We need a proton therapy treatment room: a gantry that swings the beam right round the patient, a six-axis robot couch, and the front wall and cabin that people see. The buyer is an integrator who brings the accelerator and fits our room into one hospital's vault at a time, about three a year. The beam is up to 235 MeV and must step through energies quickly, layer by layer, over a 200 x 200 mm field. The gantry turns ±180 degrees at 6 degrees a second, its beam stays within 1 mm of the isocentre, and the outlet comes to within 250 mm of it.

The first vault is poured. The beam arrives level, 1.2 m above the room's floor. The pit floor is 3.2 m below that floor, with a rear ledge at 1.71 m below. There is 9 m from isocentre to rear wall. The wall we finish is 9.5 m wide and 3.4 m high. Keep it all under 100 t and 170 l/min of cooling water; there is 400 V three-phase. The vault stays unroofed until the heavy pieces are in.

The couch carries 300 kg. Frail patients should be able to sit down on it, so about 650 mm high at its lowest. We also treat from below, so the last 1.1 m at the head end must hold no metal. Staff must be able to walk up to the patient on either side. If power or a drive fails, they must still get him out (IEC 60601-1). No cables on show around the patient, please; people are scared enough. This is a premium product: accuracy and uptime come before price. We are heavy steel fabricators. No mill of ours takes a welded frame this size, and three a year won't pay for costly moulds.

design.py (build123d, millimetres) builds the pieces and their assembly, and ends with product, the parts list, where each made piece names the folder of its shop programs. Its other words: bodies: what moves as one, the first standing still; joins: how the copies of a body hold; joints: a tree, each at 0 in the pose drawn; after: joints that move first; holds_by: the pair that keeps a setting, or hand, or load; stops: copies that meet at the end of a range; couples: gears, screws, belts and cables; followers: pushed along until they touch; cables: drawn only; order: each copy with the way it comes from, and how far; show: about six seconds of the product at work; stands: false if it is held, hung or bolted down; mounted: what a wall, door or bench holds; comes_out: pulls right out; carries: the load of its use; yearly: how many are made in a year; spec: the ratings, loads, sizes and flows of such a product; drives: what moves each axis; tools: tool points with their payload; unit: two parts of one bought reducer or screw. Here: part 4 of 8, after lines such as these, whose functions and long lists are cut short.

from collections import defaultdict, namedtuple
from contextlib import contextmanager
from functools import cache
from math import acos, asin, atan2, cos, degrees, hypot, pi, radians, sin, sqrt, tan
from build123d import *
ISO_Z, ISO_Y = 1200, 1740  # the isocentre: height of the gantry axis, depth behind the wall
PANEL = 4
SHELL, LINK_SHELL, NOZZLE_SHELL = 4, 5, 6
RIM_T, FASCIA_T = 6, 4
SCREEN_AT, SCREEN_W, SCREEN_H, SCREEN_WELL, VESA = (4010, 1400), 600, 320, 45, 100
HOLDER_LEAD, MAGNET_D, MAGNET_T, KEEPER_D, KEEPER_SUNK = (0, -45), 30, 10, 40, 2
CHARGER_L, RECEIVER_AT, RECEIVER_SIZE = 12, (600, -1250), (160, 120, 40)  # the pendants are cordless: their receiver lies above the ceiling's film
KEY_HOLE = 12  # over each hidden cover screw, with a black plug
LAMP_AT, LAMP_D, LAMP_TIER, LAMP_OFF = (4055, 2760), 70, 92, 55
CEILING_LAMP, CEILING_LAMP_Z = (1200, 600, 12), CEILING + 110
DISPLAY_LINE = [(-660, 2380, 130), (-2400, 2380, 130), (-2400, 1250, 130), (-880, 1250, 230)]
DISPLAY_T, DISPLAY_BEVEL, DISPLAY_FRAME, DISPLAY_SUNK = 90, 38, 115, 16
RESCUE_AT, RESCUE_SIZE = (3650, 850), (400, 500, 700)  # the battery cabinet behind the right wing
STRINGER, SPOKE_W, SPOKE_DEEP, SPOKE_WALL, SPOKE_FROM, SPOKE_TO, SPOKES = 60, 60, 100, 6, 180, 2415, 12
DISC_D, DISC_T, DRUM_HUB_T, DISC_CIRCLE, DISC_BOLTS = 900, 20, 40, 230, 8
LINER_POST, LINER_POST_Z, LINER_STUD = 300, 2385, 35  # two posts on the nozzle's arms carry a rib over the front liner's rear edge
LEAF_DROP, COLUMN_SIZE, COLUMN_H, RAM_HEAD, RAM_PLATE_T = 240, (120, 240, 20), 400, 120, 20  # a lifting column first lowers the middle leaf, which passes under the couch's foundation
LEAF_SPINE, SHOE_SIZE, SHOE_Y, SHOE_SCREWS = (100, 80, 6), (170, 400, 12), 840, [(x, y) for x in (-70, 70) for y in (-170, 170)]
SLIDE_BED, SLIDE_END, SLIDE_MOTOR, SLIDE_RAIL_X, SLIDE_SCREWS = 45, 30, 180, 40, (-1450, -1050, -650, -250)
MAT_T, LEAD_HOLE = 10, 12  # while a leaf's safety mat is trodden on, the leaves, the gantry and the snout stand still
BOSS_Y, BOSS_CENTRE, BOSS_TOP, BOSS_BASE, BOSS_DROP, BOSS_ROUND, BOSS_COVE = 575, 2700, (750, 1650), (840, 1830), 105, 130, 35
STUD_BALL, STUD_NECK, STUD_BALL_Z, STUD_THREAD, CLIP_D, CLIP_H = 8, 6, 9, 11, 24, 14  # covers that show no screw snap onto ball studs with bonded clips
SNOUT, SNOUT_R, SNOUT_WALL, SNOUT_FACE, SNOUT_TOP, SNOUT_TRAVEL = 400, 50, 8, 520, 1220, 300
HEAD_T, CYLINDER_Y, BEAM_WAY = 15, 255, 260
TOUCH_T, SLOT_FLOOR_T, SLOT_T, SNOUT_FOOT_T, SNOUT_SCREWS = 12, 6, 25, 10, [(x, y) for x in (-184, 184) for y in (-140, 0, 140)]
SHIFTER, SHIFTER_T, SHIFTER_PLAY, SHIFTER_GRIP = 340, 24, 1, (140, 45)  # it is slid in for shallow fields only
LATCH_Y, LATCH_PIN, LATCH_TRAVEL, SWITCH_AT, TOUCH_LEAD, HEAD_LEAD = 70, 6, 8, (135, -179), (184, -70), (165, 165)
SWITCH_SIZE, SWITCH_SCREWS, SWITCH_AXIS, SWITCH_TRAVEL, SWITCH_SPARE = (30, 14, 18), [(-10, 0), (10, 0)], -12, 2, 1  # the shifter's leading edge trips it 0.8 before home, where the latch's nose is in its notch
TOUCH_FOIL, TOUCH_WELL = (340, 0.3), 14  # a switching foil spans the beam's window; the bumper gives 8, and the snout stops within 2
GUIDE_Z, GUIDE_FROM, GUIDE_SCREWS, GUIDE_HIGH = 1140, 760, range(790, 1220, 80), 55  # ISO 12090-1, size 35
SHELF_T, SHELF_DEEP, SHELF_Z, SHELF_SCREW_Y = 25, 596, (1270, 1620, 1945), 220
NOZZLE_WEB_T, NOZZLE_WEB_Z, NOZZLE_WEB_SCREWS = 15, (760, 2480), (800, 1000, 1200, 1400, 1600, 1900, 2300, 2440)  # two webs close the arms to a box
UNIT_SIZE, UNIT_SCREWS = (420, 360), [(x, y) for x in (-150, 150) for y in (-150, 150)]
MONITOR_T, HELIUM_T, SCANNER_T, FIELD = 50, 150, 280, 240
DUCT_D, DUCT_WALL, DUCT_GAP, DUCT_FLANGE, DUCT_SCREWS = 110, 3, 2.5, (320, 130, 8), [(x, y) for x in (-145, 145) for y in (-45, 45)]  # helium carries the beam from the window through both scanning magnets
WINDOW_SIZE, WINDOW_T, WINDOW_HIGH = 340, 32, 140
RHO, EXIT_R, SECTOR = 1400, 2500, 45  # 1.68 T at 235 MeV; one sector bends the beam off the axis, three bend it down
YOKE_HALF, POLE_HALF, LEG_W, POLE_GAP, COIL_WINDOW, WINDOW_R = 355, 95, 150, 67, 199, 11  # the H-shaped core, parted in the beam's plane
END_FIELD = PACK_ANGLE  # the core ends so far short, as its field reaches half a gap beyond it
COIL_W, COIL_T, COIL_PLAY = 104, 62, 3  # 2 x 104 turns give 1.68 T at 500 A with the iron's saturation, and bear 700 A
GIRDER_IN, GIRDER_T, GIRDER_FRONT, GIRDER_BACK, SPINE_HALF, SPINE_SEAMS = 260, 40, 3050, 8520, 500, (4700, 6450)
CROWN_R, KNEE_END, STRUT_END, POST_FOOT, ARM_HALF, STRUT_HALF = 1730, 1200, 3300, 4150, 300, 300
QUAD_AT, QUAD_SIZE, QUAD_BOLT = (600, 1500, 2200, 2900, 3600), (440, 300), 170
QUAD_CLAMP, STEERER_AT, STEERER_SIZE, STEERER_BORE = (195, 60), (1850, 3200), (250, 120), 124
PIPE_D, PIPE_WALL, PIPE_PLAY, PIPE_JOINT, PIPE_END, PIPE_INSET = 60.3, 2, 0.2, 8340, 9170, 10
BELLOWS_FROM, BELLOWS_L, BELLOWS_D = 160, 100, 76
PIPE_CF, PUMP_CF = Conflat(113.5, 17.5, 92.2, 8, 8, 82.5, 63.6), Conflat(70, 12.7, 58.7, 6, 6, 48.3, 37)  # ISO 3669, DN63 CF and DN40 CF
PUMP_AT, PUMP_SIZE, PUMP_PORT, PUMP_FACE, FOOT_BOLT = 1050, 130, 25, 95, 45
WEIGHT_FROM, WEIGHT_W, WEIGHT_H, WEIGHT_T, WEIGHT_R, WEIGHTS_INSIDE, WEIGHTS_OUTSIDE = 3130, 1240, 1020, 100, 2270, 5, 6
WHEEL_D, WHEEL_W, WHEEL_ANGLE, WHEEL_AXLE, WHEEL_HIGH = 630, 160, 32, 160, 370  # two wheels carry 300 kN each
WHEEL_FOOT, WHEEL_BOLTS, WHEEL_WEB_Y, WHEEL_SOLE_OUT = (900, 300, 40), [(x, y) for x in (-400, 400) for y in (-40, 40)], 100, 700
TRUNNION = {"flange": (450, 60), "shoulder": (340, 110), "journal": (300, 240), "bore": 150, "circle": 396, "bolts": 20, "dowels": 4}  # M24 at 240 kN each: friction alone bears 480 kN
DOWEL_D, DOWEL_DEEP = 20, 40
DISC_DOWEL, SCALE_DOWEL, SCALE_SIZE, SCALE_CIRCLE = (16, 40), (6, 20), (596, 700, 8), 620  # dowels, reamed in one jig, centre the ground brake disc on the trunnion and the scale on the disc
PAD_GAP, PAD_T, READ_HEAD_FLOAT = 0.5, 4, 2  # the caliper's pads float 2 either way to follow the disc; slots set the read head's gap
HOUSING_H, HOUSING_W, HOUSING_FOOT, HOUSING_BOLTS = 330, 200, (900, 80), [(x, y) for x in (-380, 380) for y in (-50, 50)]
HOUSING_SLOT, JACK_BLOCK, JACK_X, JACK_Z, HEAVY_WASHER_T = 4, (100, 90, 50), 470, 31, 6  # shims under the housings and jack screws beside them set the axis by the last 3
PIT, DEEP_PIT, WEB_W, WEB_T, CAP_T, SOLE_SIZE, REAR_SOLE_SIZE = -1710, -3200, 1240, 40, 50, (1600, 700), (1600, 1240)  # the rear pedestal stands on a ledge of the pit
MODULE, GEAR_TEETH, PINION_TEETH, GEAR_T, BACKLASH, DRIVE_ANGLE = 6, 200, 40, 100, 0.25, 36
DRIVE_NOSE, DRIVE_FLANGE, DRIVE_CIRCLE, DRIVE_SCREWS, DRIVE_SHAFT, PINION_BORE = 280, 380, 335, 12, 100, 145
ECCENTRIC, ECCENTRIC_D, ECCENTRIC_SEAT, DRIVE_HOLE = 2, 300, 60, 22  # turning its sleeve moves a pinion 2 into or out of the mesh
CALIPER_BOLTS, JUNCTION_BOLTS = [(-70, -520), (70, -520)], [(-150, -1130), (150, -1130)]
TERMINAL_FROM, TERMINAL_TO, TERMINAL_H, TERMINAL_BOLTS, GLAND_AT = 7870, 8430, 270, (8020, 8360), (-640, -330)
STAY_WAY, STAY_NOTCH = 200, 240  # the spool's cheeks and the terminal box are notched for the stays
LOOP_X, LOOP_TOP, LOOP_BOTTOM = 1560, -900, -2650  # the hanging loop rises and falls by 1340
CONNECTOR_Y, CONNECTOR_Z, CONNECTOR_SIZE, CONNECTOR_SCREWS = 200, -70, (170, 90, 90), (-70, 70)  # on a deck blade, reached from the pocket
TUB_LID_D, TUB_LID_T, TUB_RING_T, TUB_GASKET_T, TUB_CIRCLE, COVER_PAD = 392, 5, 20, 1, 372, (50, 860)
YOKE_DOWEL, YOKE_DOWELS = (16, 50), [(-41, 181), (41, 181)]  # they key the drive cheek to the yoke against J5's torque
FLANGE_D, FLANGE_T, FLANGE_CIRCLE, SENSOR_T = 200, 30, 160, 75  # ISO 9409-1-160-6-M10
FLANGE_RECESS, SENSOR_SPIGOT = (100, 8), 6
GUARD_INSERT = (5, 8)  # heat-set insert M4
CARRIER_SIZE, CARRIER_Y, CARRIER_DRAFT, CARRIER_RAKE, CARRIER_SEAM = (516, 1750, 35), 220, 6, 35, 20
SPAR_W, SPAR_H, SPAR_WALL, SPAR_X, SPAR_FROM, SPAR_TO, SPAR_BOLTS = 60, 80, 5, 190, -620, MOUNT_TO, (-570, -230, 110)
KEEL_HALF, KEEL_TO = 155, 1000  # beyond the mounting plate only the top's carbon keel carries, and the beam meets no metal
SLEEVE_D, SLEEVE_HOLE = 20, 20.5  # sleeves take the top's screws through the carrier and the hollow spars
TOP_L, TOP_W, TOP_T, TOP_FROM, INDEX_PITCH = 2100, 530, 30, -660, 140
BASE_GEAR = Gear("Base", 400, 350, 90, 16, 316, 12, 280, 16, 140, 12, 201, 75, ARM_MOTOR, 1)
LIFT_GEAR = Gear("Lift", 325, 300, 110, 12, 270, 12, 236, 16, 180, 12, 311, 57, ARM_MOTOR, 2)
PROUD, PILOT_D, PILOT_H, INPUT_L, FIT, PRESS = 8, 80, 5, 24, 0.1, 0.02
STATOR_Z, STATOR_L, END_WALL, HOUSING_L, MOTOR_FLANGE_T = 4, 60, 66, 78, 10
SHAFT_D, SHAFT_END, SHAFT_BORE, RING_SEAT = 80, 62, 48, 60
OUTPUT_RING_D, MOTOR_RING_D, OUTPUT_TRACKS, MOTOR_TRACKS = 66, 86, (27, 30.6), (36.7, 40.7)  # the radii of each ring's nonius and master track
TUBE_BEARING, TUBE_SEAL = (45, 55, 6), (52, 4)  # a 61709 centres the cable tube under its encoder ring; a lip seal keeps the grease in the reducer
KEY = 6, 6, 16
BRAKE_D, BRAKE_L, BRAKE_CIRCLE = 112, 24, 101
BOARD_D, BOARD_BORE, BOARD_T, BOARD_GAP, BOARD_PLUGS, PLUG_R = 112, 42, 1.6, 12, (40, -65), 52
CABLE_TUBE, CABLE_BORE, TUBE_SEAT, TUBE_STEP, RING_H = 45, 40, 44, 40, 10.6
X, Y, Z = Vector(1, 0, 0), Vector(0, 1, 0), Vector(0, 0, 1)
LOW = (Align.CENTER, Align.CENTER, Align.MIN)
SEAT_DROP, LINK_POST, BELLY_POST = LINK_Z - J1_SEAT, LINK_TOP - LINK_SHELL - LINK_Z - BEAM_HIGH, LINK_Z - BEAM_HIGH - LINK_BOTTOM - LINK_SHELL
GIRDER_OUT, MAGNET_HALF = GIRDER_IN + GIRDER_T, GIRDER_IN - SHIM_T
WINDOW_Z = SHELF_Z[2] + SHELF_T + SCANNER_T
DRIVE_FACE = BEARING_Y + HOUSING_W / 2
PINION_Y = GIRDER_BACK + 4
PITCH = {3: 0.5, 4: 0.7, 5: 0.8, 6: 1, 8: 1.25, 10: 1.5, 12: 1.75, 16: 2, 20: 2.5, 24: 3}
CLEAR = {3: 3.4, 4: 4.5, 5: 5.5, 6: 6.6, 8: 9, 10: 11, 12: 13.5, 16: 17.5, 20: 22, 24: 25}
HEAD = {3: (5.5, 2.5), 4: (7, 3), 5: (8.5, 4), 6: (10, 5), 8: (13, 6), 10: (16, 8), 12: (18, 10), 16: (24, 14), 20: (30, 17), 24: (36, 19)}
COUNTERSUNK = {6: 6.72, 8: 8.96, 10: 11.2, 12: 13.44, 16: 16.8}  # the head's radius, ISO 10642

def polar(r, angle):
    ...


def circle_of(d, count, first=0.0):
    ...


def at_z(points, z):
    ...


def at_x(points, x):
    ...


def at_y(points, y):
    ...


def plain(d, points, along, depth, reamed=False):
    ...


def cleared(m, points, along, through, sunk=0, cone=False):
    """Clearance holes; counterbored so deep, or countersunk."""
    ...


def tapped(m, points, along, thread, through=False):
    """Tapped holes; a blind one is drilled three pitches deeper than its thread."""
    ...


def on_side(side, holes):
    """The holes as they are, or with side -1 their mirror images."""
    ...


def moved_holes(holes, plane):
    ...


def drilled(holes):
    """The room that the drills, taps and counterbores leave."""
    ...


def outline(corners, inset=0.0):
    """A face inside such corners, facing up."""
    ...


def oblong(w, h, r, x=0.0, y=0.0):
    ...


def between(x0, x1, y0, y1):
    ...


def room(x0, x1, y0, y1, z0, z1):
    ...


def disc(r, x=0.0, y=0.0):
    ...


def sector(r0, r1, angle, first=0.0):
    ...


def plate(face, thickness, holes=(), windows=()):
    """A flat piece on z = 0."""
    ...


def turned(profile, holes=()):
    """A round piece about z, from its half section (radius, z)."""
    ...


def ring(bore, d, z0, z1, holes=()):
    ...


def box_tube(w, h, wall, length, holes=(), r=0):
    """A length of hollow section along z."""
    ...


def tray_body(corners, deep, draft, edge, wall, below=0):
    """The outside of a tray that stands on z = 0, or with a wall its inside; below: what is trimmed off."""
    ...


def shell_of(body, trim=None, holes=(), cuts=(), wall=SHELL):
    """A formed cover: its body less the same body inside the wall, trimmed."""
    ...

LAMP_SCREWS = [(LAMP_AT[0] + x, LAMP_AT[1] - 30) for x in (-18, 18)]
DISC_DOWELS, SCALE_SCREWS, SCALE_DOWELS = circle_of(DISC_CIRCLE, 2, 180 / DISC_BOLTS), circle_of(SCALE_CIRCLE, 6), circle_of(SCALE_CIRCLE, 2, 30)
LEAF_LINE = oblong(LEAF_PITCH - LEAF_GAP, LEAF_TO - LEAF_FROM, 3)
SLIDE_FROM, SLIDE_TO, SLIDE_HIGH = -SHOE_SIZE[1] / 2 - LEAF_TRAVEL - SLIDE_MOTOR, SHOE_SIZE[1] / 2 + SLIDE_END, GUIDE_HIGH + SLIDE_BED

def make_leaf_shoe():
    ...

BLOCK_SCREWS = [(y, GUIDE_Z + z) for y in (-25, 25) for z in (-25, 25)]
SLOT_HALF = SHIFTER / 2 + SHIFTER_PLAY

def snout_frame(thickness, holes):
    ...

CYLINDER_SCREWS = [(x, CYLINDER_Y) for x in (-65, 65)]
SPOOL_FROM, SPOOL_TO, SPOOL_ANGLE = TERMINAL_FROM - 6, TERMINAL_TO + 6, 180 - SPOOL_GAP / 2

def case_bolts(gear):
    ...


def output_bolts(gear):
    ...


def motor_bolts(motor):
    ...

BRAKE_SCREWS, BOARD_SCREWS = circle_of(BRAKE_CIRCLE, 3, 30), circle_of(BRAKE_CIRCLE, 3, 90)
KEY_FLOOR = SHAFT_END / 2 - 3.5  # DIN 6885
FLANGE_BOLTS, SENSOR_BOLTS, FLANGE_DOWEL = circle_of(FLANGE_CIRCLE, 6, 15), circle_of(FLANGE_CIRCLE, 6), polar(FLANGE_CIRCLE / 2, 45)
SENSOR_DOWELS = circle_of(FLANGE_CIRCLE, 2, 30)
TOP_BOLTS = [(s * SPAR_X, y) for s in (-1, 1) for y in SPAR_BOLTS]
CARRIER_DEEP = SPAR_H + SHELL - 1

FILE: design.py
CARRIER_HOLES, CARRIER_NOSE_HOLES = (plain(SLEEVE_HOLE, at_z([p for p in TOP_BOLTS if way * (p[1] - CARRIER_SEAM) > 0], CARRIER_DEEP), -Z, SHELL + 1) for way in (-1, 1))
SPAR_HOLES = cleared(10, [(0, -SPAR_H / 2, y - SPAR_FROM) for y in SPAR_BOLTS], Y, SPAR_WALL) + plain(SLEEVE_HOLE, [(0, SPAR_H / 2, y - SPAR_FROM) for y in SPAR_BOLTS], -Y, SPAR_WALL + 1)


@cache
def carrier_body(wall):
    """A tray whose head end is raked."""
    wide, long, r = CARRIER_SIZE
    with BuildPart() as part:
        for z in (-30, CARRIER_DEEP - wall):
            side, head = (z * tan(radians(a)) + wall / cos(radians(a)) for a in (CARRIER_DRAFT, CARRIER_RAKE))
            with BuildSketch(Plane((0, CARRIER_Y + (side - head) / 2, z))):
                RectangleRounded(wide - 2 * side, long - side - head, r - wall)
        loft(ruled=True)
        fillet(part.edges().group_by(Axis.Z)[-1], 15 - wall)
    return part.part


def make_couch_carrier():
    return shell_of(carrier_body, room(-2000, 2000, -2000, CARRIER_SEAM - 1, 0, CARRIER_DEEP + 1), CARRIER_HOLES)


def make_carrier_nose():
    return shell_of(carrier_body, room(-2000, 2000, CARRIER_SEAM + 1, 2000, 0, CARRIER_DEEP + 1), CARRIER_NOSE_HOLES)


def make_spar_sleeve():
    return ring(CLEAR[10], SLEEVE_D, 0, SHELL + SPAR_H - SPAR_WALL)


def make_couch_spar():
    return box_tube(SPAR_W, SPAR_H, SPAR_WALL, SPAR_TO - SPAR_FROM, SPAR_HOLES)


# ================================================================ Bought parts, to their catalogue sizes
def hexagon(across, z0, z1):
    return Solid.extrude(outline(circle_of(across / cos(pi / 6), 6)).moved(Pos(0, 0, z0)), Z * (z1 - z0))


def threads(holes):
    return [{"male": False, "d": h.tap, "pitch": PITCH[h.tap], "from": tuple(h.at), "to": tuple(h.at + h.along * h.thread)} for h in holes if h.tap]


@cache
def make_cap_screw(m, length):  # ISO 4762
    head, key = HEAD[m]
    return turned([(0, -length), (m / 2, -length), (m / 2, 0), (head / 2, 0), (head / 2, m), (0, m)]) - hexagon(key, 0.45 * m, m)


BUTTON_R = {5: 4.75, 6: 5.25}


@cache
def make_button_screw(m, length):  # ISO 7380
    return turned([(0, -length), (m / 2, -length), (m / 2, 0), (BUTTON_R[m], 0), (BUTTON_R[m], 0.2 * m), (0.4 * m, 0.55 * m), (0, 0.55 * m)]) - hexagon(HEAD[m][1] - 1, 0.2 * m, m)


WASHER_T = 1.6


def make_guard_insert():
    return ring(4, GUARD_INSERT[0], -GUARD_INSERT[1], 0)


def make_cover_washer():  # ISO 7093
    return ring(6.4, 18, 0, WASHER_T)


def make_housing_washer():  # DIN 6340
    return ring(21, 50, 0, HEAVY_WASHER_T)


def make_drive_washer():  # DIN 7349
    return ring(17, 40, 0, HEAVY_WASHER_T)


@cache
def make_countersunk_screw(m, length):  # ISO 10642
    return turned([(0, -length), (m / 2, -length), (m / 2, m / 2 - COUNTERSUNK[m]), (COUNTERSUNK[m], 0), (0, 0)]) - hexagon(0.6 * m, -0.4 * m, 0)


@cache
def make_set_screw(m, length):  # ISO 4026
    return ring(0, m, -length, 0) - hexagon(m / 2, -m / 2, 0)


@cache
def make_anchor(m, length):
    return ring(0, m, -length, 0) + hexagon(1.5 * m, 0, 0.63 * m)


POST_STUD, POST_THREAD = 10, 12


@cache
def make_ball_stud():
    with BuildPart() as part:
        add([ring(0, STUD_NECK, -STUD_THREAD, STUD_BALL_Z), hexagon(16, 0, 2)])
        with Locations((0, 0, STUD_BALL_Z)):
            Sphere(STUD_BALL / 2)
    return part.part


def make_cover_clip():
    """Four spring fingers on a round foot."""
    r = STUD_BALL / 2 + 0.05
    socket = [(0, CLIP_H - 0.9), (r, CLIP_H - 0.9), (r, STUD_BALL_Z - 1), (r - 0.5, STUD_BALL_Z - 2.2), (r - 0.5, STUD_BALL_Z - 3), (r + 0.3, 2.1)]
    with BuildPart() as part:
        add(turned([*socket, (r + 1, 2.1), (r + 1, CLIP_H - 1.5), (CLIP_D / 2, CLIP_H - 1.5), (CLIP_D / 2, CLIP_H), (0, CLIP_H)]))
        with PolarLocations(0, 2, angular_range=180):
            Box(CLIP_D, 1, CLIP_H - 1.5, align=LOW, mode=Mode.SUBTRACT)
    return part.part


def make_cover_post(length):
    return hexagon(13, 0, length) + ring(0, 6, -POST_STUD, 0) - ring(0, 6, length - POST_THREAD, length)


NOZZLE_POST, NOZZLE_STUD = BOSS_Y - NOZZLE_SHELL - ARM_HALF - NOZZLE_WEB_T, 30


def make_nozzle_post():
    return hexagon(24, 0, NOZZLE_POST) + ring(0, 10, -NOZZLE_STUD, 0) - ring(0, 6, NOZZLE_POST - POST_THREAD, NOZZLE_POST)


def make_liner_post():
    return hexagon(30, 0, LINER_POST) + ring(0, 12, -LINER_STUD, 0) - ring(0, 12, LINER_POST - 2 * POST_THREAD, LINER_POST)


def make_panel_nut():  # ISO 4032
    return hexagon(10, 0, 5.2) - ring(0, 6, 0, 6)


def make_board_spacer():
    return hexagon(5.5, 0, BOARD_GAP) + ring(0, 3, -6, 0) - ring(0, 3, BOARD_GAP - 7, BOARD_GAP)


def dowel(d, length):  # ISO 2338
    r, lead = d / 2, d / 10
    return turned([(0, 0), (r - lead, 0), (r, lead), (r, length - lead), (r - lead, length), (0, length)])


TRUNNION_DOWEL_L = TRUNNION["flange"][1] + DOWEL_DEEP


def make_dowel():
    return dowel(10, 30)


def make_trunnion_dowel():
    return dowel(DOWEL_D, TRUNNION_DOWEL_L)


def make_gear_dowel():
    return dowel(DOWEL_D, TRUNNION_DOWEL_L + GEAR_T)


def make_disc_dowel():
    return dowel(*DISC_DOWEL)


def make_scale_dowel():
    return dowel(*SCALE_DOWEL)


def make_yoke_dowel():
    return dowel(*YOKE_DOWEL)


ROD_L = 2 * (GIRDER_OUT + WEIGHTS_OUTSIDE * WEIGHT_T + 35)


def make_tie_rod():
    return ring(0, 24, -ROD_L, 0)


def make_tie_nut():  # ISO 4032
    return hexagon(36, 0, 21.5) - ring(0, 24, 0, 22)


def make_shaft_key():  # DIN 6885 A
    with BuildPart() as part:
        with BuildSketch(Plane.YZ):
            SlotOverall(KEY[2] - 0.2, KEY[0], rotation=90)
        extrude(amount=KEY[1])
    return part.part


def keyway(z0, z1):
    return room(0, KEY_FLOOR + KEY[1] + 0.3, -KEY[0] / 2 - 0.01, KEY[0] / 2 + 0.01, z0, z1)


# ---------------------------------------------------------------- Joint units
def case_holes(gear):
    through, motor = gear.length - PROUD, tapped(5, at_z(motor_bolts(gear.motor), 0), -Z, 13)
    if gear is BASE_GEAR:
        return tapped(gear.bolt, at_z(case_bolts(gear), 0), -Z, 30) + motor
    return cleared(gear.bolt, at_z(case_bolts(gear), -through), Z, through, through - (80 if gear is LIFT_GEAR else 60)) + motor


def output_holes(gear):
    return tapped(gear.out_bolt, at_z(output_bolts(gear), -gear.length), Z, 2 * gear.out_bolt)


def reducer_case(gear):
    spigot, bore, out, end = gear.motor.stator / 2, SHAFT_D / 2 + 0.1, gear.out / 2 + 0.1, PROUD - gear.length
    groove = [(spigot + 1.5, 0), (spigot + 1.5, -1.55), (spigot + 4.2, -1.55), (spigot + 4.2, 0)]
    race = [(out, end + 21.9), (out + 3, end + 21.9), (out + 3, end + 30.1), (out, end + 30.1)]
    return turned([(bore, 3), (spigot, 3), (spigot, 0), *groove, (gear.d / 2, 0), (gear.d / 2, end), (out, end), *race, (out, -INPUT_L), (bore + 4, -INPUT_L), (bore + 4, 6 - INPUT_L), (bore, 6 - INPUT_L)], case_holes(gear))


def reducer_output(gear):
    out, face, end, inner = gear.out / 2, -gear.length, PROUD - gear.length, -INPUT_L - 0.1
    race = [(out, end + 22), (out + 3, end + 22), (out + 3, end + 30), (out, end + 30)]
    return turned([(CABLE_BORE / 2, face - PILOT_H), (PILOT_D / 2 - 1, face - PILOT_H), (PILOT_D / 2, face - PILOT_H + 1), (PILOT_D / 2, face), (out, face), *race, (out, inner), (CABLE_TUBE / 2, inner), (CABLE_TUBE / 2, -TUBE_SEAT), (CABLE_BORE / 2, -TUBE_SEAT)], output_holes(gear))


def reducer_input():
    r = SHAFT_D / 2
    return turned([(SHAFT_END / 2, -INPUT_L), (r + 4, -INPUT_L), (r + 4, 5.9 - INPUT_L), (r, 5.9 - INPUT_L), (r, 0), (SHAFT_END / 2, 0)]) - keyway(-INPUT_L, 0)


def motor_stator(motor):
    return ring(motor.bore, motor.stator, STATOR_Z, STATOR_Z + STATOR_L)


def motor_rotor(motor):
    return ring(SHAFT_D, motor.bore - 2, STATOR_Z + 4, STATOR_Z + STATOR_L - 4)


def motor_seal(motor):
    return Solid.make_torus(motor.stator / 2 + 2.5, 1)


def make_tube_seal():
    r, outside, width = CABLE_TUBE / 2, TUBE_SEAL[0] / 2 + PRESS, TUBE_SEAL[1]
    return turned([(r + 1, 0), (outside, 0), (outside, width), (r + 1, width), (r - 0.3, 1.5), (r - 0.3, 1)])


def bearing_inner(bore, d, width):
    mid = (bore + d) / 4
    return turned([(bore / 2, 0), (mid - 1.5, 0), (mid - 1.5, width / 4), (mid + 1, width / 4), (mid + 1, 3 * width / 4), (mid - 1.5, 3 * width / 4), (mid - 1.5, width), (bore / 2, width)])


def bearing_outer(bore, d, width):
    mid, a, b = (bore + d) / 4, width / 4 - 0.02, 3 * width / 4 + 0.02
    return turned([(d / 2, 0), (mid - 1, 0.0), (mid - 1, a), (mid + 1.02, a), (mid + 1.02, b), (mid - 1, b), (mid - 1, width), (d / 2, width)])


BRAKE_HOLES = cleared(4, at_z(BRAKE_SCREWS, BRAKE_L), -Z, BRAKE_L) + tapped(3, at_z(BOARD_SCREWS, BRAKE_L), -Z, 8)


def make_brake():
    return turned([(38, 0), (BRAKE_D / 2, 0), (BRAKE_D / 2, BRAKE_L), (38, BRAKE_L), (38, 11.2), (45, 11.2), (45, 3.8), (38, 3.8)], BRAKE_HOLES)


def make_brake_rotor():
    return turned([(SHAFT_END / 2, 1), (37, 1), (37, 4), (44.5, 4), (44.5, 11), (37, 11), (37, BRAKE_L - 1), (SHAFT_END / 2, BRAKE_L - 1)]) - keyway(0, BRAKE_L)


def make_motor_encoder_ring():
    bore, well, r = RING_SEAT / 2 + 0.01, OUTPUT_RING_D / 2 + 0.6, MOTOR_RING_D / 2
    return turned([(bore, 0), (36, 0), (36, 1), (r, 1), (r, RING_H), (well, RING_H), (well, 6), (bore, 6)])


def make_output_encoder_ring():
    return ring(CABLE_TUBE + 0.08, OUTPUT_RING_D, 7, RING_H)


SOCKET_H = 20


def make_motor_socket():
    return turned([(0, -7), (5, -7), (5, 0), (8, 0), (8, SOCKET_H), (0, SOCKET_H)]) - room(6.5, 9, -1, 1, SOCKET_H - 6, SOCKET_H)


CONNECTOR_HOLES = cleared(6, [(y, 0, 8) for y in CONNECTOR_SCREWS], -Z, 8)


def make_base_connector():
    long, wide, high = CONNECTOR_SIZE
    return plate(outline(oblong(long, wide, 8)), 8, CONNECTOR_HOLES) + plate(outline(oblong(long - 50, wide, 8)), high)


SENSOR_HOLES = cleared(10, at_z(FLANGE_BOLTS, SENSOR_T), -Z, SENSOR_T, 20) + tapped(10, at_z(SENSOR_BOLTS, SENSOR_T), -Z, 20) + plain(10, at_z([FLANGE_DOWEL], 0), Z, 17) + plain(10, at_z(SENSOR_DOWELS, SENSOR_T), -Z, 17)


def make_force_sensor():
    spigot = FLANGE_RECESS[0] / 2 - 0.03
    return turned([(0, -SENSOR_SPIGOT), (spigot, -SENSOR_SPIGOT), (spigot, 0), (FLANGE_D / 2, 0), (FLANGE_D / 2, SENSOR_T), (0, SENSOR_T)], SENSOR_HOLES)


TOP_HOLES = tapped(10, at_z(TOP_BOLTS, 0), Z, 19)


def make_couch_top():
    """Carbon skin on foam, bevelled underneath, with a keel and the indexing notches of its kind."""
    notches = [disc(9, s * TOP_W / 2, TOP_FROM + INDEX_PITCH * k) for s in (-1, 1) for k in range(1, TOP_L // INDEX_PITCH)]
    with BuildPart() as part:
        extrude(outline(oblong(TOP_W, TOP_L, 40, 0, TOP_FROM + TOP_L / 2)), amount=TOP_T)
        chamfer(part.edges().group_by(Axis.Z)[0], 7)
        extrude([n.moved(Pos(0, 0, TOP_T)) for n in notches], amount=-12, mode=Mode.SUBTRACT)
        extrude(outline(oblong(2 * KEEL_HALF, KEEL_TO - SPAR_FROM, 30, 0, (KEEL_TO + SPAR_FROM) / 2)), amount=-SPAR_H)
        add(drilled(TOP_HOLES), mode=Mode.SUBTRACT)
    return part.part


def snap_in(head, high, wall):
    """A fitting that snaps into a 22.5 panel hole."""
    return turned([(0, -wall - 22), (10.5, -wall - 22), (10.5, -wall - 6), (11.75, -wall - 0.1), (11.15, -wall - 0.1), (11.15, 0), (head / 2, 0), (head / 2, high, min(high, head) / 3), (0, high)])


def make_stop_button():
    return snap_in(44, 24, SHELL + RIM_T + FASCIA_T)


def make_release_button():
    return snap_in(28, 6, SHELL)


def make_accessory_socket():
    return snap_in(26, 3, SHELL) + plate(outline(oblong(90, 36, 5)), 3)


# ---------------------------------------------------------------- Gantry
HOUSING_HOLES = cleared(20, at_y([(x, y) for x, y in HOUSING_BOLTS], HOUSING_FOOT[1] - HOUSING_H), -Y, HOUSING_FOOT[1])


def make_main_bearing_housing():
    foot, high = HOUSING_FOOT
    with BuildPart() as part:
        with BuildSketch():
            Circle(290)
            add([between(-foot / 2, foot / 2, -HOUSING_H, high - HOUSING_H), outline([(-340, -HOUSING_H), (340, -HOUSING_H), (285, 0), (-285, 0)])])
        extrude(amount=HOUSING_W / 2, both=True)
        Cylinder(190.05, HOUSING_W, mode=Mode.SUBTRACT)
        Cylinder(210.05, 118.2, mode=Mode.SUBTRACT)
        with BuildSketch(Plane.XZ.offset(HOUSING_H)):
            with Locations(HOUSING_BOLTS):
                SlotOverall(CLEAR[20] + HOUSING_SLOT, CLEAR[20])
        extrude(amount=-high, mode=Mode.SUBTRACT)
    return part.part


def make_main_bearing_ring():
    bore, half = TRUNNION["journal"][0] / 2, TRUNNION["journal"][1] / 2
    side = [(bore, half), (170, half), (170, HOUSING_W / 2), (190, HOUSING_W / 2), (190, 59), (210, 59)]
    return turned(side + [(r, -z) for r, z in side[::-1]])


PINION_Z = DRIVE_FACE - PINION_Y - GEAR_T
GEARMOTOR_HOLES = plain(DRIVE_HOLE, at_z(circle_of(DRIVE_CIRCLE, DRIVE_SCREWS), -30), Z, 31)


def make_gantry_gearmotor():
    nose = PINION_Z - 16
    with BuildPart() as part:
        add(turned([(0, -330), (145, -330), (145, -30), (DRIVE_FLANGE / 2, -30), (DRIVE_FLANGE / 2, 0), (DRIVE_NOSE / 2, 0), (DRIVE_NOSE / 2, nose), (60.05, nose), (60.05, nose - 60), (75.05, nose - 60), (75.05, nose - 120), (0, nose - 120)], GEARMOTOR_HOLES))
        extrude(outline(oblong(240, 240, 40)).moved(Pos(0, 0, -330)), amount=-420)
        add(ring(0, 200, -860, -750))
    return part.part


def make_gantry_drive_shaft():
    nose, end = PINION_Z - 16, PINION_Z + GEAR_T
    return turned([(0, nose - 119.9), (75, nose - 119.9), (75, nose - 60.1), (60, nose - 60.1), (60, PINION_Z), (DRIVE_SHAFT / 2, PINION_Z), (DRIVE_SHAFT / 2, end - 1), (DRIVE_SHAFT / 2 - 1, end), (0, end)])


def make_locking_assembly():
    heads = [Solid.extrude(disc(9, *p), Z * (GEAR_T + 12)) for p in circle_of((DRIVE_SHAFT + PINION_BORE) / 2, 12)]
    return ring(DRIVE_SHAFT - 2 * PRESS, PINION_BORE + 2 * PRESS, 0, GEAR_T) + heads  # one ring, as its screws have spread its cones


DISC_GAP = (TRUNNION["journal"][1] - HOUSING_W) / 2
READ_HEAD_Z, READ_HEAD_SCREWS = DISC_GAP + DISC_T + 9, [(-18, 15), (18, 15)]
CALIPER_HOLES = cleared(16, at_z(CALIPER_BOLTS, 110), -Z, 110, 20) + tapped(5, at_y([(x, READ_HEAD_Z + z) for x, z in READ_HEAD_SCREWS], -385), -Y, 14)
READ_HEAD_HOLES = cleared(5, at_y(READ_HEAD_SCREWS, -325), -Y, 60)


def make_brake_caliper():
    return plate(outline(oblong(220, 180, 25, 0, -475)), 110, CALIPER_HOLES) - ring(0, DISC_D + 10, DISC_GAP - PAD_GAP - PAD_T, DISC_GAP + DISC_T + PAD_GAP + PAD_T)


def make_caliper_pad():
    return plate(sector(DISC_D / 2 - 55, DISC_D / 2 - 2, 20, -100), PAD_T)


SCALE_HOLES = cleared(6, at_z(SCALE_SCREWS, SCALE_SIZE[2]), -Z, SCALE_SIZE[2], cone=True) + plain(SCALE_DOWEL[0], at_z(SCALE_DOWELS, 0), Z, SCALE_SIZE[2] + 1)


def make_gantry_encoder_ring():
    return ring(*SCALE_SIZE[:2], 0, SCALE_SIZE[2], SCALE_HOLES)


def make_gantry_encoder_head():
    with BuildPart() as part:
        add(room(-30, 30, -385, -325, 0, 30))
        with BuildSketch(Plane.XZ.offset(325)):
            with Locations(READ_HEAD_SCREWS):
                SlotOverall(CLEAR[5] + 2 * READ_HEAD_FLOAT, CLEAR[5], rotation=90)
        extrude(amount=60, mode=Mode.SUBTRACT)
    return part.part


def make_read_head_washer():  # ISO 7089
    return ring(5.3, 10, 0, 1)


JUNCTION_HOLES = cleared(10, at_z(JUNCTION_BOLTS, 10), -Z, 10)


def make_gantry_connector_box():
    return plate(outline(oblong(350, 200, 10, 0, -1130)), 10, JUNCTION_HOLES) + room(-125, 125, -1230, -1030, 10, 170)


TERMINAL_HOLES = cleared(10, at_z([(s * (GIRDER_IN + GIRDER_T / 2), y) for s in (-1, 1) for y in TERMINAL_BOLTS], 10), -Z, 10)


def make_gantry_terminal_box():
    """A trunk leads over the girder's left side, and round the stay, to the loom's glands."""
    (gland, low), side, trunk = GLAND_AT, -GIRDER_OUT - 40, (TERMINAL_BOLTS[0] + 40, TERMINAL_BOLTS[1] - 40)
    with BuildPart() as part:
        add(plate(between(-GIRDER_OUT, GIRDER_OUT, TERMINAL_FROM, TERMINAL_TO), 10, TERMINAL_HOLES))
        add([room(-240, 240, TERMINAL_FROM, TERMINAL_TO, 10, TERMINAL_H), room(side - 120, 0, *trunk, 10, 150), room(gland, side, TERMINAL_FROM, TERMINAL_TO, low - 70 - SPINE_HALF, 10)])
        notch = outline([(side - STAY_NOTCH, TERMINAL_FROM), (side, TERMINAL_FROM), (side, TERMINAL_TO)])
        extrude(notch.moved(Pos(0, 0, -SPINE_HALF)), amount=STAY_WAY / 2, both=True, mode=Mode.SUBTRACT)
    return part.part


def make_loom_cabinet():
    top = ISO_Z + LOOP_TOP - PIT
    return room(200, 600, SPOOL_FROM, SPOOL_TO, 0, top) + room(-100, 600, SPOOL_FROM, SPOOL_TO, top, top + 300)


WHEEL_BLOCK_HOLES = cleared(20, at_y(WHEEL_BOLTS, WHEEL_FOOT[2] - WHEEL_HIGH), -Y, WHEEL_FOOT[2])


def make_wheel_block():
    long, wide, thick = WHEEL_FOOT
    with BuildPart() as part:
        extrude(outline([(100 - long / 2, -WHEEL_HIGH), (long / 2 - 100, -WHEEL_HIGH), (0, WHEEL_HIGH, WHEEL_AXLE)]), amount=wide / 2, both=True)
        Box(long, long, WHEEL_W + 20, mode=Mode.SUBTRACT)
        extrude(between(-long / 2, long / 2, -WHEEL_HIGH, thick - WHEEL_HIGH), amount=wide / 2, both=True)
        Cylinder(WHEEL_AXLE / 2 + 0.03, wide - 19.9, mode=Mode.SUBTRACT)
        add(drilled(WHEEL_BLOCK_HOLES), mode=Mode.SUBTRACT)
    return part.part


def make_support_wheel():
    side = [(0, WHEEL_FOOT[1] / 2 - 10), (WHEEL_AXLE / 2, WHEEL_FOOT[1] / 2 - 10), (WHEEL_AXLE / 2, WHEEL_W / 2), (WHEEL_D / 2 - 5, WHEEL_W / 2), (WHEEL_D / 2, WHEEL_W / 2 - 5)]
    return turned(side + [(r, -z) for r, z in side[::-1]])


def make_safety_mat():
    return plate(outline(LEAF_LINE), MAT_T)


def make_hub_light():
    return ring(0, 2 * SPOKE_FROM + 440, 0, 12)


def coil(sectors):
    core = sector(RHO - POLE_HALF, RHO + POLE_HALF, sectors * SECTOR - 2 * END_FIELD, END_FIELD).outer_wire()
    return plate(Face(core.offset_2d(COIL_PLAY + COIL_W)), COIL_T, windows=[Face(core.offset_2d(COIL_PLAY))])


def make_entry_coil():
    return coil(1)


def make_crown_coil():
    return coil(3)


QUAD_HOLES = (tapped(20, at_x([(-QUAD_BOLT, 0), (QUAD_BOLT, 0)], MAGNET_HALF), -X, 45) + cleared(12, at_x([(QUAD_CLAMP[0], s * QUAD_CLAMP[1]) for s in (-1, 1)], MAGNET_HALF), -X, MAGNET_HALF, MAGNET_HALF - 40)
              + tapped(12, at_x([(-QUAD_CLAMP[0], s * QUAD_CLAMP[1]) for s in (-1, 1)], 0), X, 26))


def make_quadrupole_half():
    (across, length), tip = QUAD_SIZE, (PIPE_D - PRESS) / 2
    with BuildPart() as part:
        extrude(between(0, MAGNET_HALF, -across / 2, across / 2), amount=length / 2 - 45, both=True)
        extrude([outline(oblong(130, 130, 45, *polar(130, a))) for a in (-45, 45)], amount=length / 2, both=True)
        Cylinder(tip, length, mode=Mode.SUBTRACT)
        add(drilled(QUAD_HOLES), mode=Mode.SUBTRACT)
    return part.part


UNIT_FOOT_HOLES = tapped(10, at_x([(-FOOT_BOLT, 0), (FOOT_BOLT, 0)], MAGNET_HALF), -X, 24)


def make_steering_magnet():
    across, length = STEERER_SIZE
    with BuildPart() as part:
        with BuildSketch():
            RectangleRounded(across, across, 20)
            add(between(0, MAGNET_HALF, -70, 70))
            RectangleRounded(STEERER_BORE, STEERER_BORE, 10, mode=Mode.SUBTRACT)
        extrude(amount=length / 2, both=True)
        add(drilled(UNIT_FOOT_HOLES), mode=Mode.SUBTRACT)
    return part.part


def cf_holes(cf, threaded=False):
    """In a vacuum flange, whose face is z = 0 and looks up."""
    points = circle_of(cf.circle, cf.bolts, 180 / cf.bolts)
    return tapped(cf.bolt, at_z(points, 0), -Z, cf.t) if threaded else cleared(cf.bolt, at_z(points, -cf.t), Z, cf.t)

def cf_flange(cf, bore, threaded=False):
    return turned([(bore / 2, -cf.t), (cf.d / 2, -cf.t), (cf.d / 2, 0), (cf.seat / 2, 0), (cf.seat / 2, -1), (bore / 2, -1)], cf_holes(cf, threaded))


PIPE_BORE = PIPE_D - 2 * PIPE_WALL
BELLOWS_ENDS = Plane((0, 0, 0), x_dir=X, z_dir=-Z), Plane.XY.offset(BELLOWS_L)
BELLOWS_HOLES = [h for end in BELLOWS_ENDS for h in moved_holes(cf_holes(PIPE_CF, True), end)]


def weld_flange(threaded):
    return cf_flange(PIPE_CF, PIPE_BORE, threaded) - ring(0, PIPE_D + FIT, -PIPE_CF.t, -PIPE_INSET)


def make_weld_flange():
    return weld_flange(False)


def make_tapped_weld_flange():
    return weld_flange(True)


def make_pipe_gasket():
    return ring(PIPE_CF.bore, PIPE_CF.seat - FIT, -1, 1)


def make_pump_gasket():
    return ring(PUMP_CF.bore, PUMP_CF.seat - FIT, -1, 1)


def convolutions(z0, z1, count=6):
    waves = [((BELLOWS_D if k % 2 else PIPE_D + 4) / 2, z0 + (z1 - z0) * k / (2 * count)) for k in range(2 * count + 1)]
    return turned([(PIPE_BORE / 2, z1), (PIPE_BORE / 2, z0), *waves])


def make_bellows():
    return convolutions(PIPE_CF.t, BELLOWS_L - PIPE_CF.t) + [end * cf_flange(PIPE_CF, PIPE_BORE, True) for end in BELLOWS_ENDS]


PUMP_PORT_AT, PUMP_INLET = (Plane((PUMP_FACE, 0, 0), x_dir=Y, z_dir=way) for way in (X, -X))
PUMP_HOLES = UNIT_FOOT_HOLES + moved_holes(cf_holes(PUMP_CF, True), PUMP_INLET)


def make_pump_nipple():
    with BuildPart() as part:
        add([Plane.YZ * ring(35, 38, 0, PUMP_FACE - PUMP_CF.t), PUMP_PORT_AT * cf_flange(PUMP_CF, 35)])
        Cylinder(PIPE_D / 2, PUMP_SIZE, mode=Mode.SUBTRACT)
    return part.part


def make_ion_pump():
    half, body = PUMP_SIZE / 2, MAGNET_HALF - PUMP_SIZE
    with BuildPart() as part:
        add([room(body, MAGNET_HALF, -half, half, -half, half), Plane.YZ * ring(35, 38, PUMP_FACE + PUMP_CF.t, body), PUMP_INLET * cf_flange(PUMP_CF, 35, True)])
        add(drilled(UNIT_FOOT_HOLES), mode=Mode.SUBTRACT)
    return part.part


MONITOR_HOLES, UNIT_HOLES = cleared(10, at_z(UNIT_SCREWS, MONITOR_T), -Z, MONITOR_T), tapped(10, at_z(UNIT_SCREWS, 0), Z, 24)
SCANNER_HOLES, WINDOW_HOLES = UNIT_HOLES + tapped(10, at_z(UNIT_SCREWS, SCANNER_T), -Z, 24), cleared(10, at_z(UNIT_SCREWS, WINDOW_T), -Z, WINDOW_T)


def make_dose_chamber():
    return plate(outline(oblong(*UNIT_SIZE, 10)), MONITOR_T, MONITOR_HOLES, [outline(oblong(FIELD, FIELD, 20))])


def make_spot_monitor():
    return make_dose_chamber()


def make_helium_chamber():
    return plate(outline(oblong(*UNIT_SIZE, 10)), 35, UNIT_HOLES, [outline(oblong(FIELD, FIELD, 20))]) + box_tube(FIELD + 20, FIELD + 20, 10, HELIUM_T, r=30)


DUCT_FROM, DUCT_TO = SHELF_Z[0] + SHELF_T + 3 * MONITOR_T + HELIUM_T + DUCT_GAP, WINDOW_Z - DUCT_GAP
DUCT_SEAT = SHELF_Z[1] - DUCT_FLANGE[2]
DUCT_HOLES = cleared(6, at_z(DUCT_SCREWS, 0), Z, DUCT_FLANGE[2])


def make_helium_duct():
    """It doesn't conduct, so the scanning field drives no eddy currents in it; its foils aren't drawn"""
    flange = plate(outline(oblong(*DUCT_FLANGE[:2], 10)), DUCT_FLANGE[2], DUCT_HOLES, [disc(DUCT_D / 2)])
    return flange + ring(DUCT_D - 2 * DUCT_WALL, DUCT_D, DUCT_FROM - DUCT_SEAT, DUCT_TO - DUCT_SEAT)


def make_scanning_magnet():
    return plate(outline(oblong(*UNIT_SIZE, 20)), SCANNER_T, SCANNER_HOLES, [outline(oblong(170, 120, 15))])


def make_entry_window():
    return cf_flange(PIPE_CF, 44, True) + ring(0, 44, -6, -5)


def make_vacuum_window():
    body = plate(outline(oblong(WINDOW_SIZE, WINDOW_SIZE, 15)), WINDOW_T, WINDOW_HOLES) - ring(0, PIPE_BORE, 1, WINDOW_T)
    return body + [convolutions(WINDOW_T, WINDOW_HIGH - PIPE_CF.t), Pos(0, 0, WINDOW_HIGH) * cf_flange(PIPE_CF, PIPE_BORE)]


def make_touch_foil():
    return plate(outline(oblong(TOUCH_FOIL[0], TOUCH_FOIL[0], 30)), TOUCH_FOIL[1])


def make_touch_ring():
    """Nothing hard lies in the bumper: the screws behind it are reached through wells."""
    return snout_frame(TOUCH_T, plain(TOUCH_WELL, at_z(SNOUT_SCREWS, 0), Z, TOUCH_T + 1)) - make_touch_foil()


SWITCH_HOLES = cleared(3, at_z(SWITCH_SCREWS, -SWITCH_SIZE[2]), Z, SWITCH_SIZE[2])
PLUNGER = Plane((0, 0, SWITCH_AXIS), z_dir=Y)


def make_shifter_switch():
    wide, deep, high = SWITCH_SIZE
    return room(-wide / 2, wide / 2, -deep / 2, deep / 2, -high, 0) - [*drilled(SWITCH_HOLES), PLUNGER * ring(0, 4.06, -6, deep), PLUNGER * ring(0, 6.4, -SWITCH_SPARE, 2 + SWITCH_TRAVEL)]


def make_switch_plunger():
    tip = -SHIFTER / 2 - SWITCH_AT[1]
    with BuildPart() as part:
        add(PLUNGER * turned([(0, -4), (2, -4), (2, 0), (3, 0), (3, 2), (2, 2), (2, tip, 1), (0, tip)]))
    return part.part


LATCH_THREAD = SNOUT / 2 - SLOT_HALF - 1


def make_shifter_latch():
    return ring(0, 12, -LATCH_THREAD, 0) + hexagon(17, 0, 6) - [ring(0, LATCH_PIN + 0.06, -LATCH_THREAD, 6), ring(0, 9, -20, LATCH_TRAVEL - 16)]


def make_shifter_latch_pin():
    r, tip = LATCH_PIN / 2, -LATCH_THREAD - LATCH_TRAVEL
    return turned([(0, tip), (r, tip, 2), (r, -20), (4.4, -20), (4.4, -16), (r, -16), (r, 6.2), (12, 6.2), (12, 20, 4), (0, 20)])


RAIL_HOLES = tapped(8, [(0, z, 0) for z in GUIDE_SCREWS], Z, 18)
BLOCK_HOLES = tapped(8, at_z(BLOCK_SCREWS, GUIDE_HIGH), -Z, 14)


def rail_section(play):
    half = [(17 + play, -1), (17 + play, 14 + play), (13 + play, 18), (17 + play, 22 - play), (17 + play, 30 + play)]
    return Plane.XZ * outline(half + [(-x, z) for x, z in half[::-1]])


def make_guide_rail():
    bar = Solid.extrude(rail_section(0).moved(Pos(0, GUIDE_FROM, 0)), Y * (SNOUT_TOP - GUIDE_FROM))
    return bar - room(-20, 20, 0, 2000, -2, 0) - drilled(RAIL_HOLES)


def make_guide_block():
    return room(-35, 35, GUIDE_Z - 50, GUIDE_Z + 50, 10, GUIDE_HIGH) - Solid.extrude(rail_section(0.03), Y * 2000) - drilled(BLOCK_HOLES)


SLIDE_HOLES = cleared(8, [(0, y, -GUIDE_HIGH) for y in SLIDE_SCREWS], -Z, SLIDE_BED, 25)
CARRIAGE_HOLES = tapped(8, at_z(SHOE_SCREWS, 0), -Z, 16)


def slide_rails(play):
    return [Solid.extrude(rail_section(play).moved(Pos(s * SLIDE_RAIL_X, SLIDE_FROM, -GUIDE_HIGH)), Y * (SLIDE_TO - SLIDE_FROM)) for s in (-1, 1)]


def make_floor_slide():
    half = SHOE_SIZE[0] / 2
    with BuildPart() as part:
        add(room(-half, half, SLIDE_FROM, SLIDE_TO, -SLIDE_HIGH, -10))
        add(room(-half, half, SLIDE_FROM + SLIDE_MOTOR, SLIDE_TO - SLIDE_END, -GUIDE_HIGH, 0), mode=Mode.SUBTRACT)
        add(slide_rails(0))
        add(drilled(SLIDE_HOLES), mode=Mode.SUBTRACT)
    return part.part


def make_floor_carriage():
    wide, long, _ = SHOE_SIZE
    return room(-wide / 2, wide / 2, -long / 2, long / 2, 10 - GUIDE_HIGH, 0) - slide_rails(0.03) - drilled(CARRIAGE_HOLES)


COLUMN_TOP = COLUMN_H + LEAF_DROP + RAM_PLATE_T + 5


def ram_section(inset, z0, z1):
    return Solid.extrude(outline(oblong(*COLUMN_SIZE), inset).moved(Pos(0, 0, z0)), Z * (z1 - z0))


def make_leaf_column():
    return make_leaf_shoe() + ram_section(0, 0, COLUMN_H) - [ram_section(5.95, COLUMN_H - 20 - RAM_HEAD - LEAF_DROP, COLUMN_H - 20), ram_section(11.95, COLUMN_H - 30, COLUMN_H)]


def make_leaf_ram():
    head = plate(outline(oblong(*SHOE_SIZE[:2], 8)), -RAM_PLATE_T, CARRIAGE_HOLES).moved(Pos(0, 0, COLUMN_TOP))
    return head + [ram_section(6, COLUMN_H - 20 - RAM_HEAD, COLUMN_H - 20), ram_section(12, COLUMN_H - 30, COLUMN_TOP)]


CYLINDER_HOLES = cleared(8, at_z([(x, 0) for x, _ in CYLINDER_SCREWS], 12), -Z, 12)
ROD_END = SNOUT_TOP + HEAD_T - SHELF_Z[0] - SHELF_T
ROD_HOLES = tapped(12, [(0, 0, ROD_END)], Z, 24)


def make_snout_cylinder():
    bore = turned([(0, -1), (12.55, -1), (12.55, 12), (20.05, 12), (20.05, 42 + SNOUT_TRAVEL), (0, 42 + SNOUT_TRAVEL)])
    return plate(outline(oblong(160, 70, 12)), 12, CYLINDER_HOLES) + plate(outline(oblong(64, 64, 12)), 560) - bore


def make_snout_rod():
    top = 42 + SNOUT_TRAVEL
    return turned([(0, ROD_END), (12.5, ROD_END), (12.5, top - 30), (20, top - 30), (20, top), (0, top)], ROD_HOLES)


def make_cover_pad():
    return plate(outline(oblong(*COVER_PAD, 1)), LINK_POST)


# ---------------------------------------------------------------- Room fittings
SCREEN_T = SCREEN_WELL + RIM_T + FASCIA_T
SCREEN_HOLES = tapped(4, [(x, y, 0) for x, y, _ in oblong(VESA, VESA, 0)], Z, 8)


def make_touch_screen():
    return plate(outline(oblong(SCREEN_W, SCREEN_H, 3)), SCREEN_T, SCREEN_HOLES)


def make_pendant():
    side = [(56, 125, 50), (56, -150, 50), (30, -200, 60), (30, -380, 28)]
    keys = [disc(10, x, y) for x in (-32, 0, 32) for y in (-34, -58)] + [disc(9, x, y - 105) for x, y in circle_of(44, 4)] + [disc(7, x, y) for x in (-22, 0, 22) for y in (-152, -172)]
    keys += [outline(oblong(30, 16, 6, 0, -215 - 22 * k)) for k in range(6)]
    with BuildPart() as part:
        extrude(outline(side + [(-x, y, r) for x, y, r in side[::-1]]), amount=38)
        fillet(part.edges().group_by(Axis.Z)[-1], 7)
        extrude(keys, amount=41)
        add(ring(0, KEEPER_D + 0.4, 0, KEEPER_SUNK), mode=Mode.SUBTRACT)
    return part.part


def make_cable_bush():
    return ring(20, 25.04, 0, PANEL + 2) + ring(20, 31, -2, 0)


def make_cord_bush():
    return ring(7, 12.04, 0, PANEL) + ring(7, 17, -2, 0)


def make_blanking_plug():
    return ring(0, KEY_HOLE + 0.04, -FASCIA_T, 0) + ring(0, KEY_HOLE + 2, 0, 0.8)


def make_pendant_plate():
    return ring(0, KEEPER_D, -KEEPER_SUNK, KEEPER_SUNK)


def make_charging_contact():
    return ring(0, 12.04, -CHARGER_L, 0)


def make_radio_receiver():
    return plate(outline(oblong(*RECEIVER_SIZE[:2], 8)), RECEIVER_SIZE[2])


def make_pendant_display():
    return plate(outline([(-48, -18, 6), (48, -18, 6), (48, 117, 42), (-48, 117, 42)]), 3)


def make_holder_magnet():
    return ring(0, MAGNET_D, 0, MAGNET_T)


LAMP_BASE_HOLES = tapped(5, [(x - LAMP_AT[0], LAMP_OFF, z - LAMP_AT[1]) for x, z in LAMP_SCREWS], -Y, 14)


def make_lamp_base():
    return turned([(0, -60), (LAMP_D / 2, -60, 20), (LAMP_D / 2, 0), (0, 0)]) + room(-28, 28, 0, LAMP_OFF, -45, -15) - drilled(LAMP_BASE_HOLES)


def lamp_tier():
    return ring(0, LAMP_D, 0, LAMP_TIER)


def make_camera_base():
    return ring(0, 150, -60, 0)


def make_camera_dome():
    return turned([(0, -128), (68, -128, 66), (68, -60), (0, -60)])


def make_speaker():
    return turned([(0, -8), (120, -8), (120, -5), (126, -5), (126, -12), (146, -12), (150, -8), (150, 0), (0, 0)])


def make_wall_display():
    with BuildPart() as part:
        add(tray_body(DISPLAY_LINE, DISPLAY_T, DISPLAY_BEVEL, 25, 0))
        extrude(outline(DISPLAY_LINE, DISPLAY_FRAME - DISPLAY_SUNK).moved(Pos(0, 0, DISPLAY_T)), amount=-DISPLAY_SUNK, taper=45, mode=Mode.SUBTRACT)
    return part.part


def make_ceiling_lamp():
    return plate(outline(oblong(*CEILING_LAMP[:2], 5)), CEILING_LAMP[2])


def make_wall_display_face():
    return plate(outline(DISPLAY_LINE, DISPLAY_FRAME + 1), 4)


def make_wing_connector_box():
    return plate(outline(oblong(240, 160, 8)), 80)


def make_rescue_supply():
    return plate(outline(oblong(*RESCUE_SIZE[:2], 10)), RESCUE_SIZE[2])


# ================================================================ Where each copy stands, what carries it, and the order of assembly
PLACES, BODIES, JOINS, MOUNTED, STEPS = defaultdict(list), defaultdict(list), [], [], [[]]
BODIES["room"] = []
SCREWS = {"Cap screw": "ISO4762", "Button screw": "ISO7380", "Countersunk screw": "ISO10642", "Set screw": "ISO4026"}


def frame(origin, z=Z, x=X):
    return Plane(origin, x_dir=x, z_dir=z)


def spot(plane, point):
    return plane.from_local_coords(Vector(point))


def way_of(plane, way):
    return spot(plane, way) - plane.origin


def shifted(plane, point, turn=0.0):
    return frame(spot(plane, point), plane.z_dir, way_of(plane, polar(1, turn)))


def about(plane):
    return frame(plane.origin, -plane.z_dir, plane.x_dir)


def place(piece, plane, body):
    PLACES[piece].append(plane.location)
    BODIES[body].append(f"{piece}-{len(PLACES[piece])}")
    return BODIES[body][-1]


def put(names, way, travel, *further):
    way_in = {"path": [tuple(move) for move in (way * travel, *further)]} if further else {"from": [round(v, 5) for v in way], "travel": travel}
    STEPS[-1].append({"put": list(names), **(way_in if STEPS[-1] else {})})


def fit(piece, plane, body, way, travel, *further, **joins):
    """One copy comes in along straight moves; each keyword names a join, and the copies that it is made with."""
    name = place(piece, plane, body)
    put([name], way, travel, *further)
    JOINS.extend([name, other, how] for how, others in joins.items() for other in ([others] if isinstance(others, str) else others))
    return name


def fit_unit(parts, plane, way, travel):
    names = [place(piece, plane, body) for piece, body in parts]
    put(names, way, travel)
    return names


@contextmanager
def aside(name, way, travel, *further):
    """What is fitted inside is built on the bench, and then brought in as one."""
    STEPS.append([])
    yield
    steps = STEPS.pop()
    STEPS[-1].append({"group": name, "steps": steps})
    put(["@" + name], way, travel, *further)


def into(piece, holes, plane, body, travel, rise=0.0, further=()):
    """One copy in each hole, on its seat."""
    steps = defaultdict(list)
    for h in holes:
        out = way_of(plane, -h.along)
        steps[tuple(round(v, 5) for v in out)].append(place(piece, Plane(spot(plane, h.at + h.along * (h.sunk - rise)), z_dir=out), body))
    for out, names in steps.items():
        put(names, Vector(out), travel, *further)
    return [name for names in steps.values() for name in names]


def screw(m, length, holes, plane, body, kind="Cap screw", further=5):
    holes = [h for h in holes if h.d == CLEAR[m] and not h.tap]
    return into(f"{kind} M{m}x{length}", holes, plane, body, length + max(h.sunk for h in holes) + further)


def anchor(m, length, holes, plane):
    MOUNTED.extend(screw(m, length, holes, plane, "room", "Anchor"))


def pour(piece, plane):
    MOUNTED.append(place(piece, plane, "room"))
    STEPS[-1].append({"put": MOUNTED[-1:], "in_place": "poured"})


def washered(name, washer, thick, holes, plane):
    """Screws of the standing frame, each on a washer."""
    into(washer, holes, plane, "room", 10)
    return into(name, holes, plane, "room", int(name.rpartition("x")[2]) + 5, thick)


def posts(length, holes, plane, body):
    """Spacer posts in the tapped M6 holes."""
    return into(f"Cover post {length}", [h for h in holes if h.tap == 6], plane, body, 20)


def cover_screws(holes, plane, body, length=12):
    holes = [h for h in holes if h.d == CLEAR[6] and not h.tap]
    into("Cover washer", holes, plane, body, 5)
    into(f"Button screw M6x{length}", holes, plane, body, length + 5, WASHER_T)


def clip_post(point, out, reach, plane, body, side=1):
    """A slanting post under a cover's clip, on a face that lies so far from it."""
    length = int(reach - CLIP_H - 1.8)
    posts(length, on_side(side, tapped(6, [point - out * (CLIP_H + length)], -out, 0)), plane, body)


def snap_on(piece, plane, body, points, out, travel, *further):
    """A ball stud is screwed in under each of these points of a cover's inside, and the cover snaps on with a clip bonded there."""
    seats = plain(6, [p - out * CLIP_H for p in points], -out, 0)
    studs = into("Ball stud", seats, plane, body, 20)
    with aside(f"{piece.lower()} {len(PLACES[piece]) + 1} with its clips", way_of(plane, out), travel, *further):
        cover = fit(piece, plane, body, Z, 0)
        for seat, stud in zip(seats, studs):
            fit("Cover clip", Plane(spot(plane, seat.at), z_dir=way_of(plane, out)), body, way_of(plane, -out), 20, glue=cover, snap=stud)
    return cover


def nuts(points, plane, body):
    """On what stands through a panel, whose face is the plane."""
    into("Panel nut", plain(6, at_z(points, -PANEL), Z, 0), plane, body, 12)


def plugs(points, plane, body, sheet):
    JOINS.extend([name, sheet, "press"] for name in into("Blanking plug", plain(KEY_HOLE, at_z(points, 0), -Z, 0), plane, body, 10))
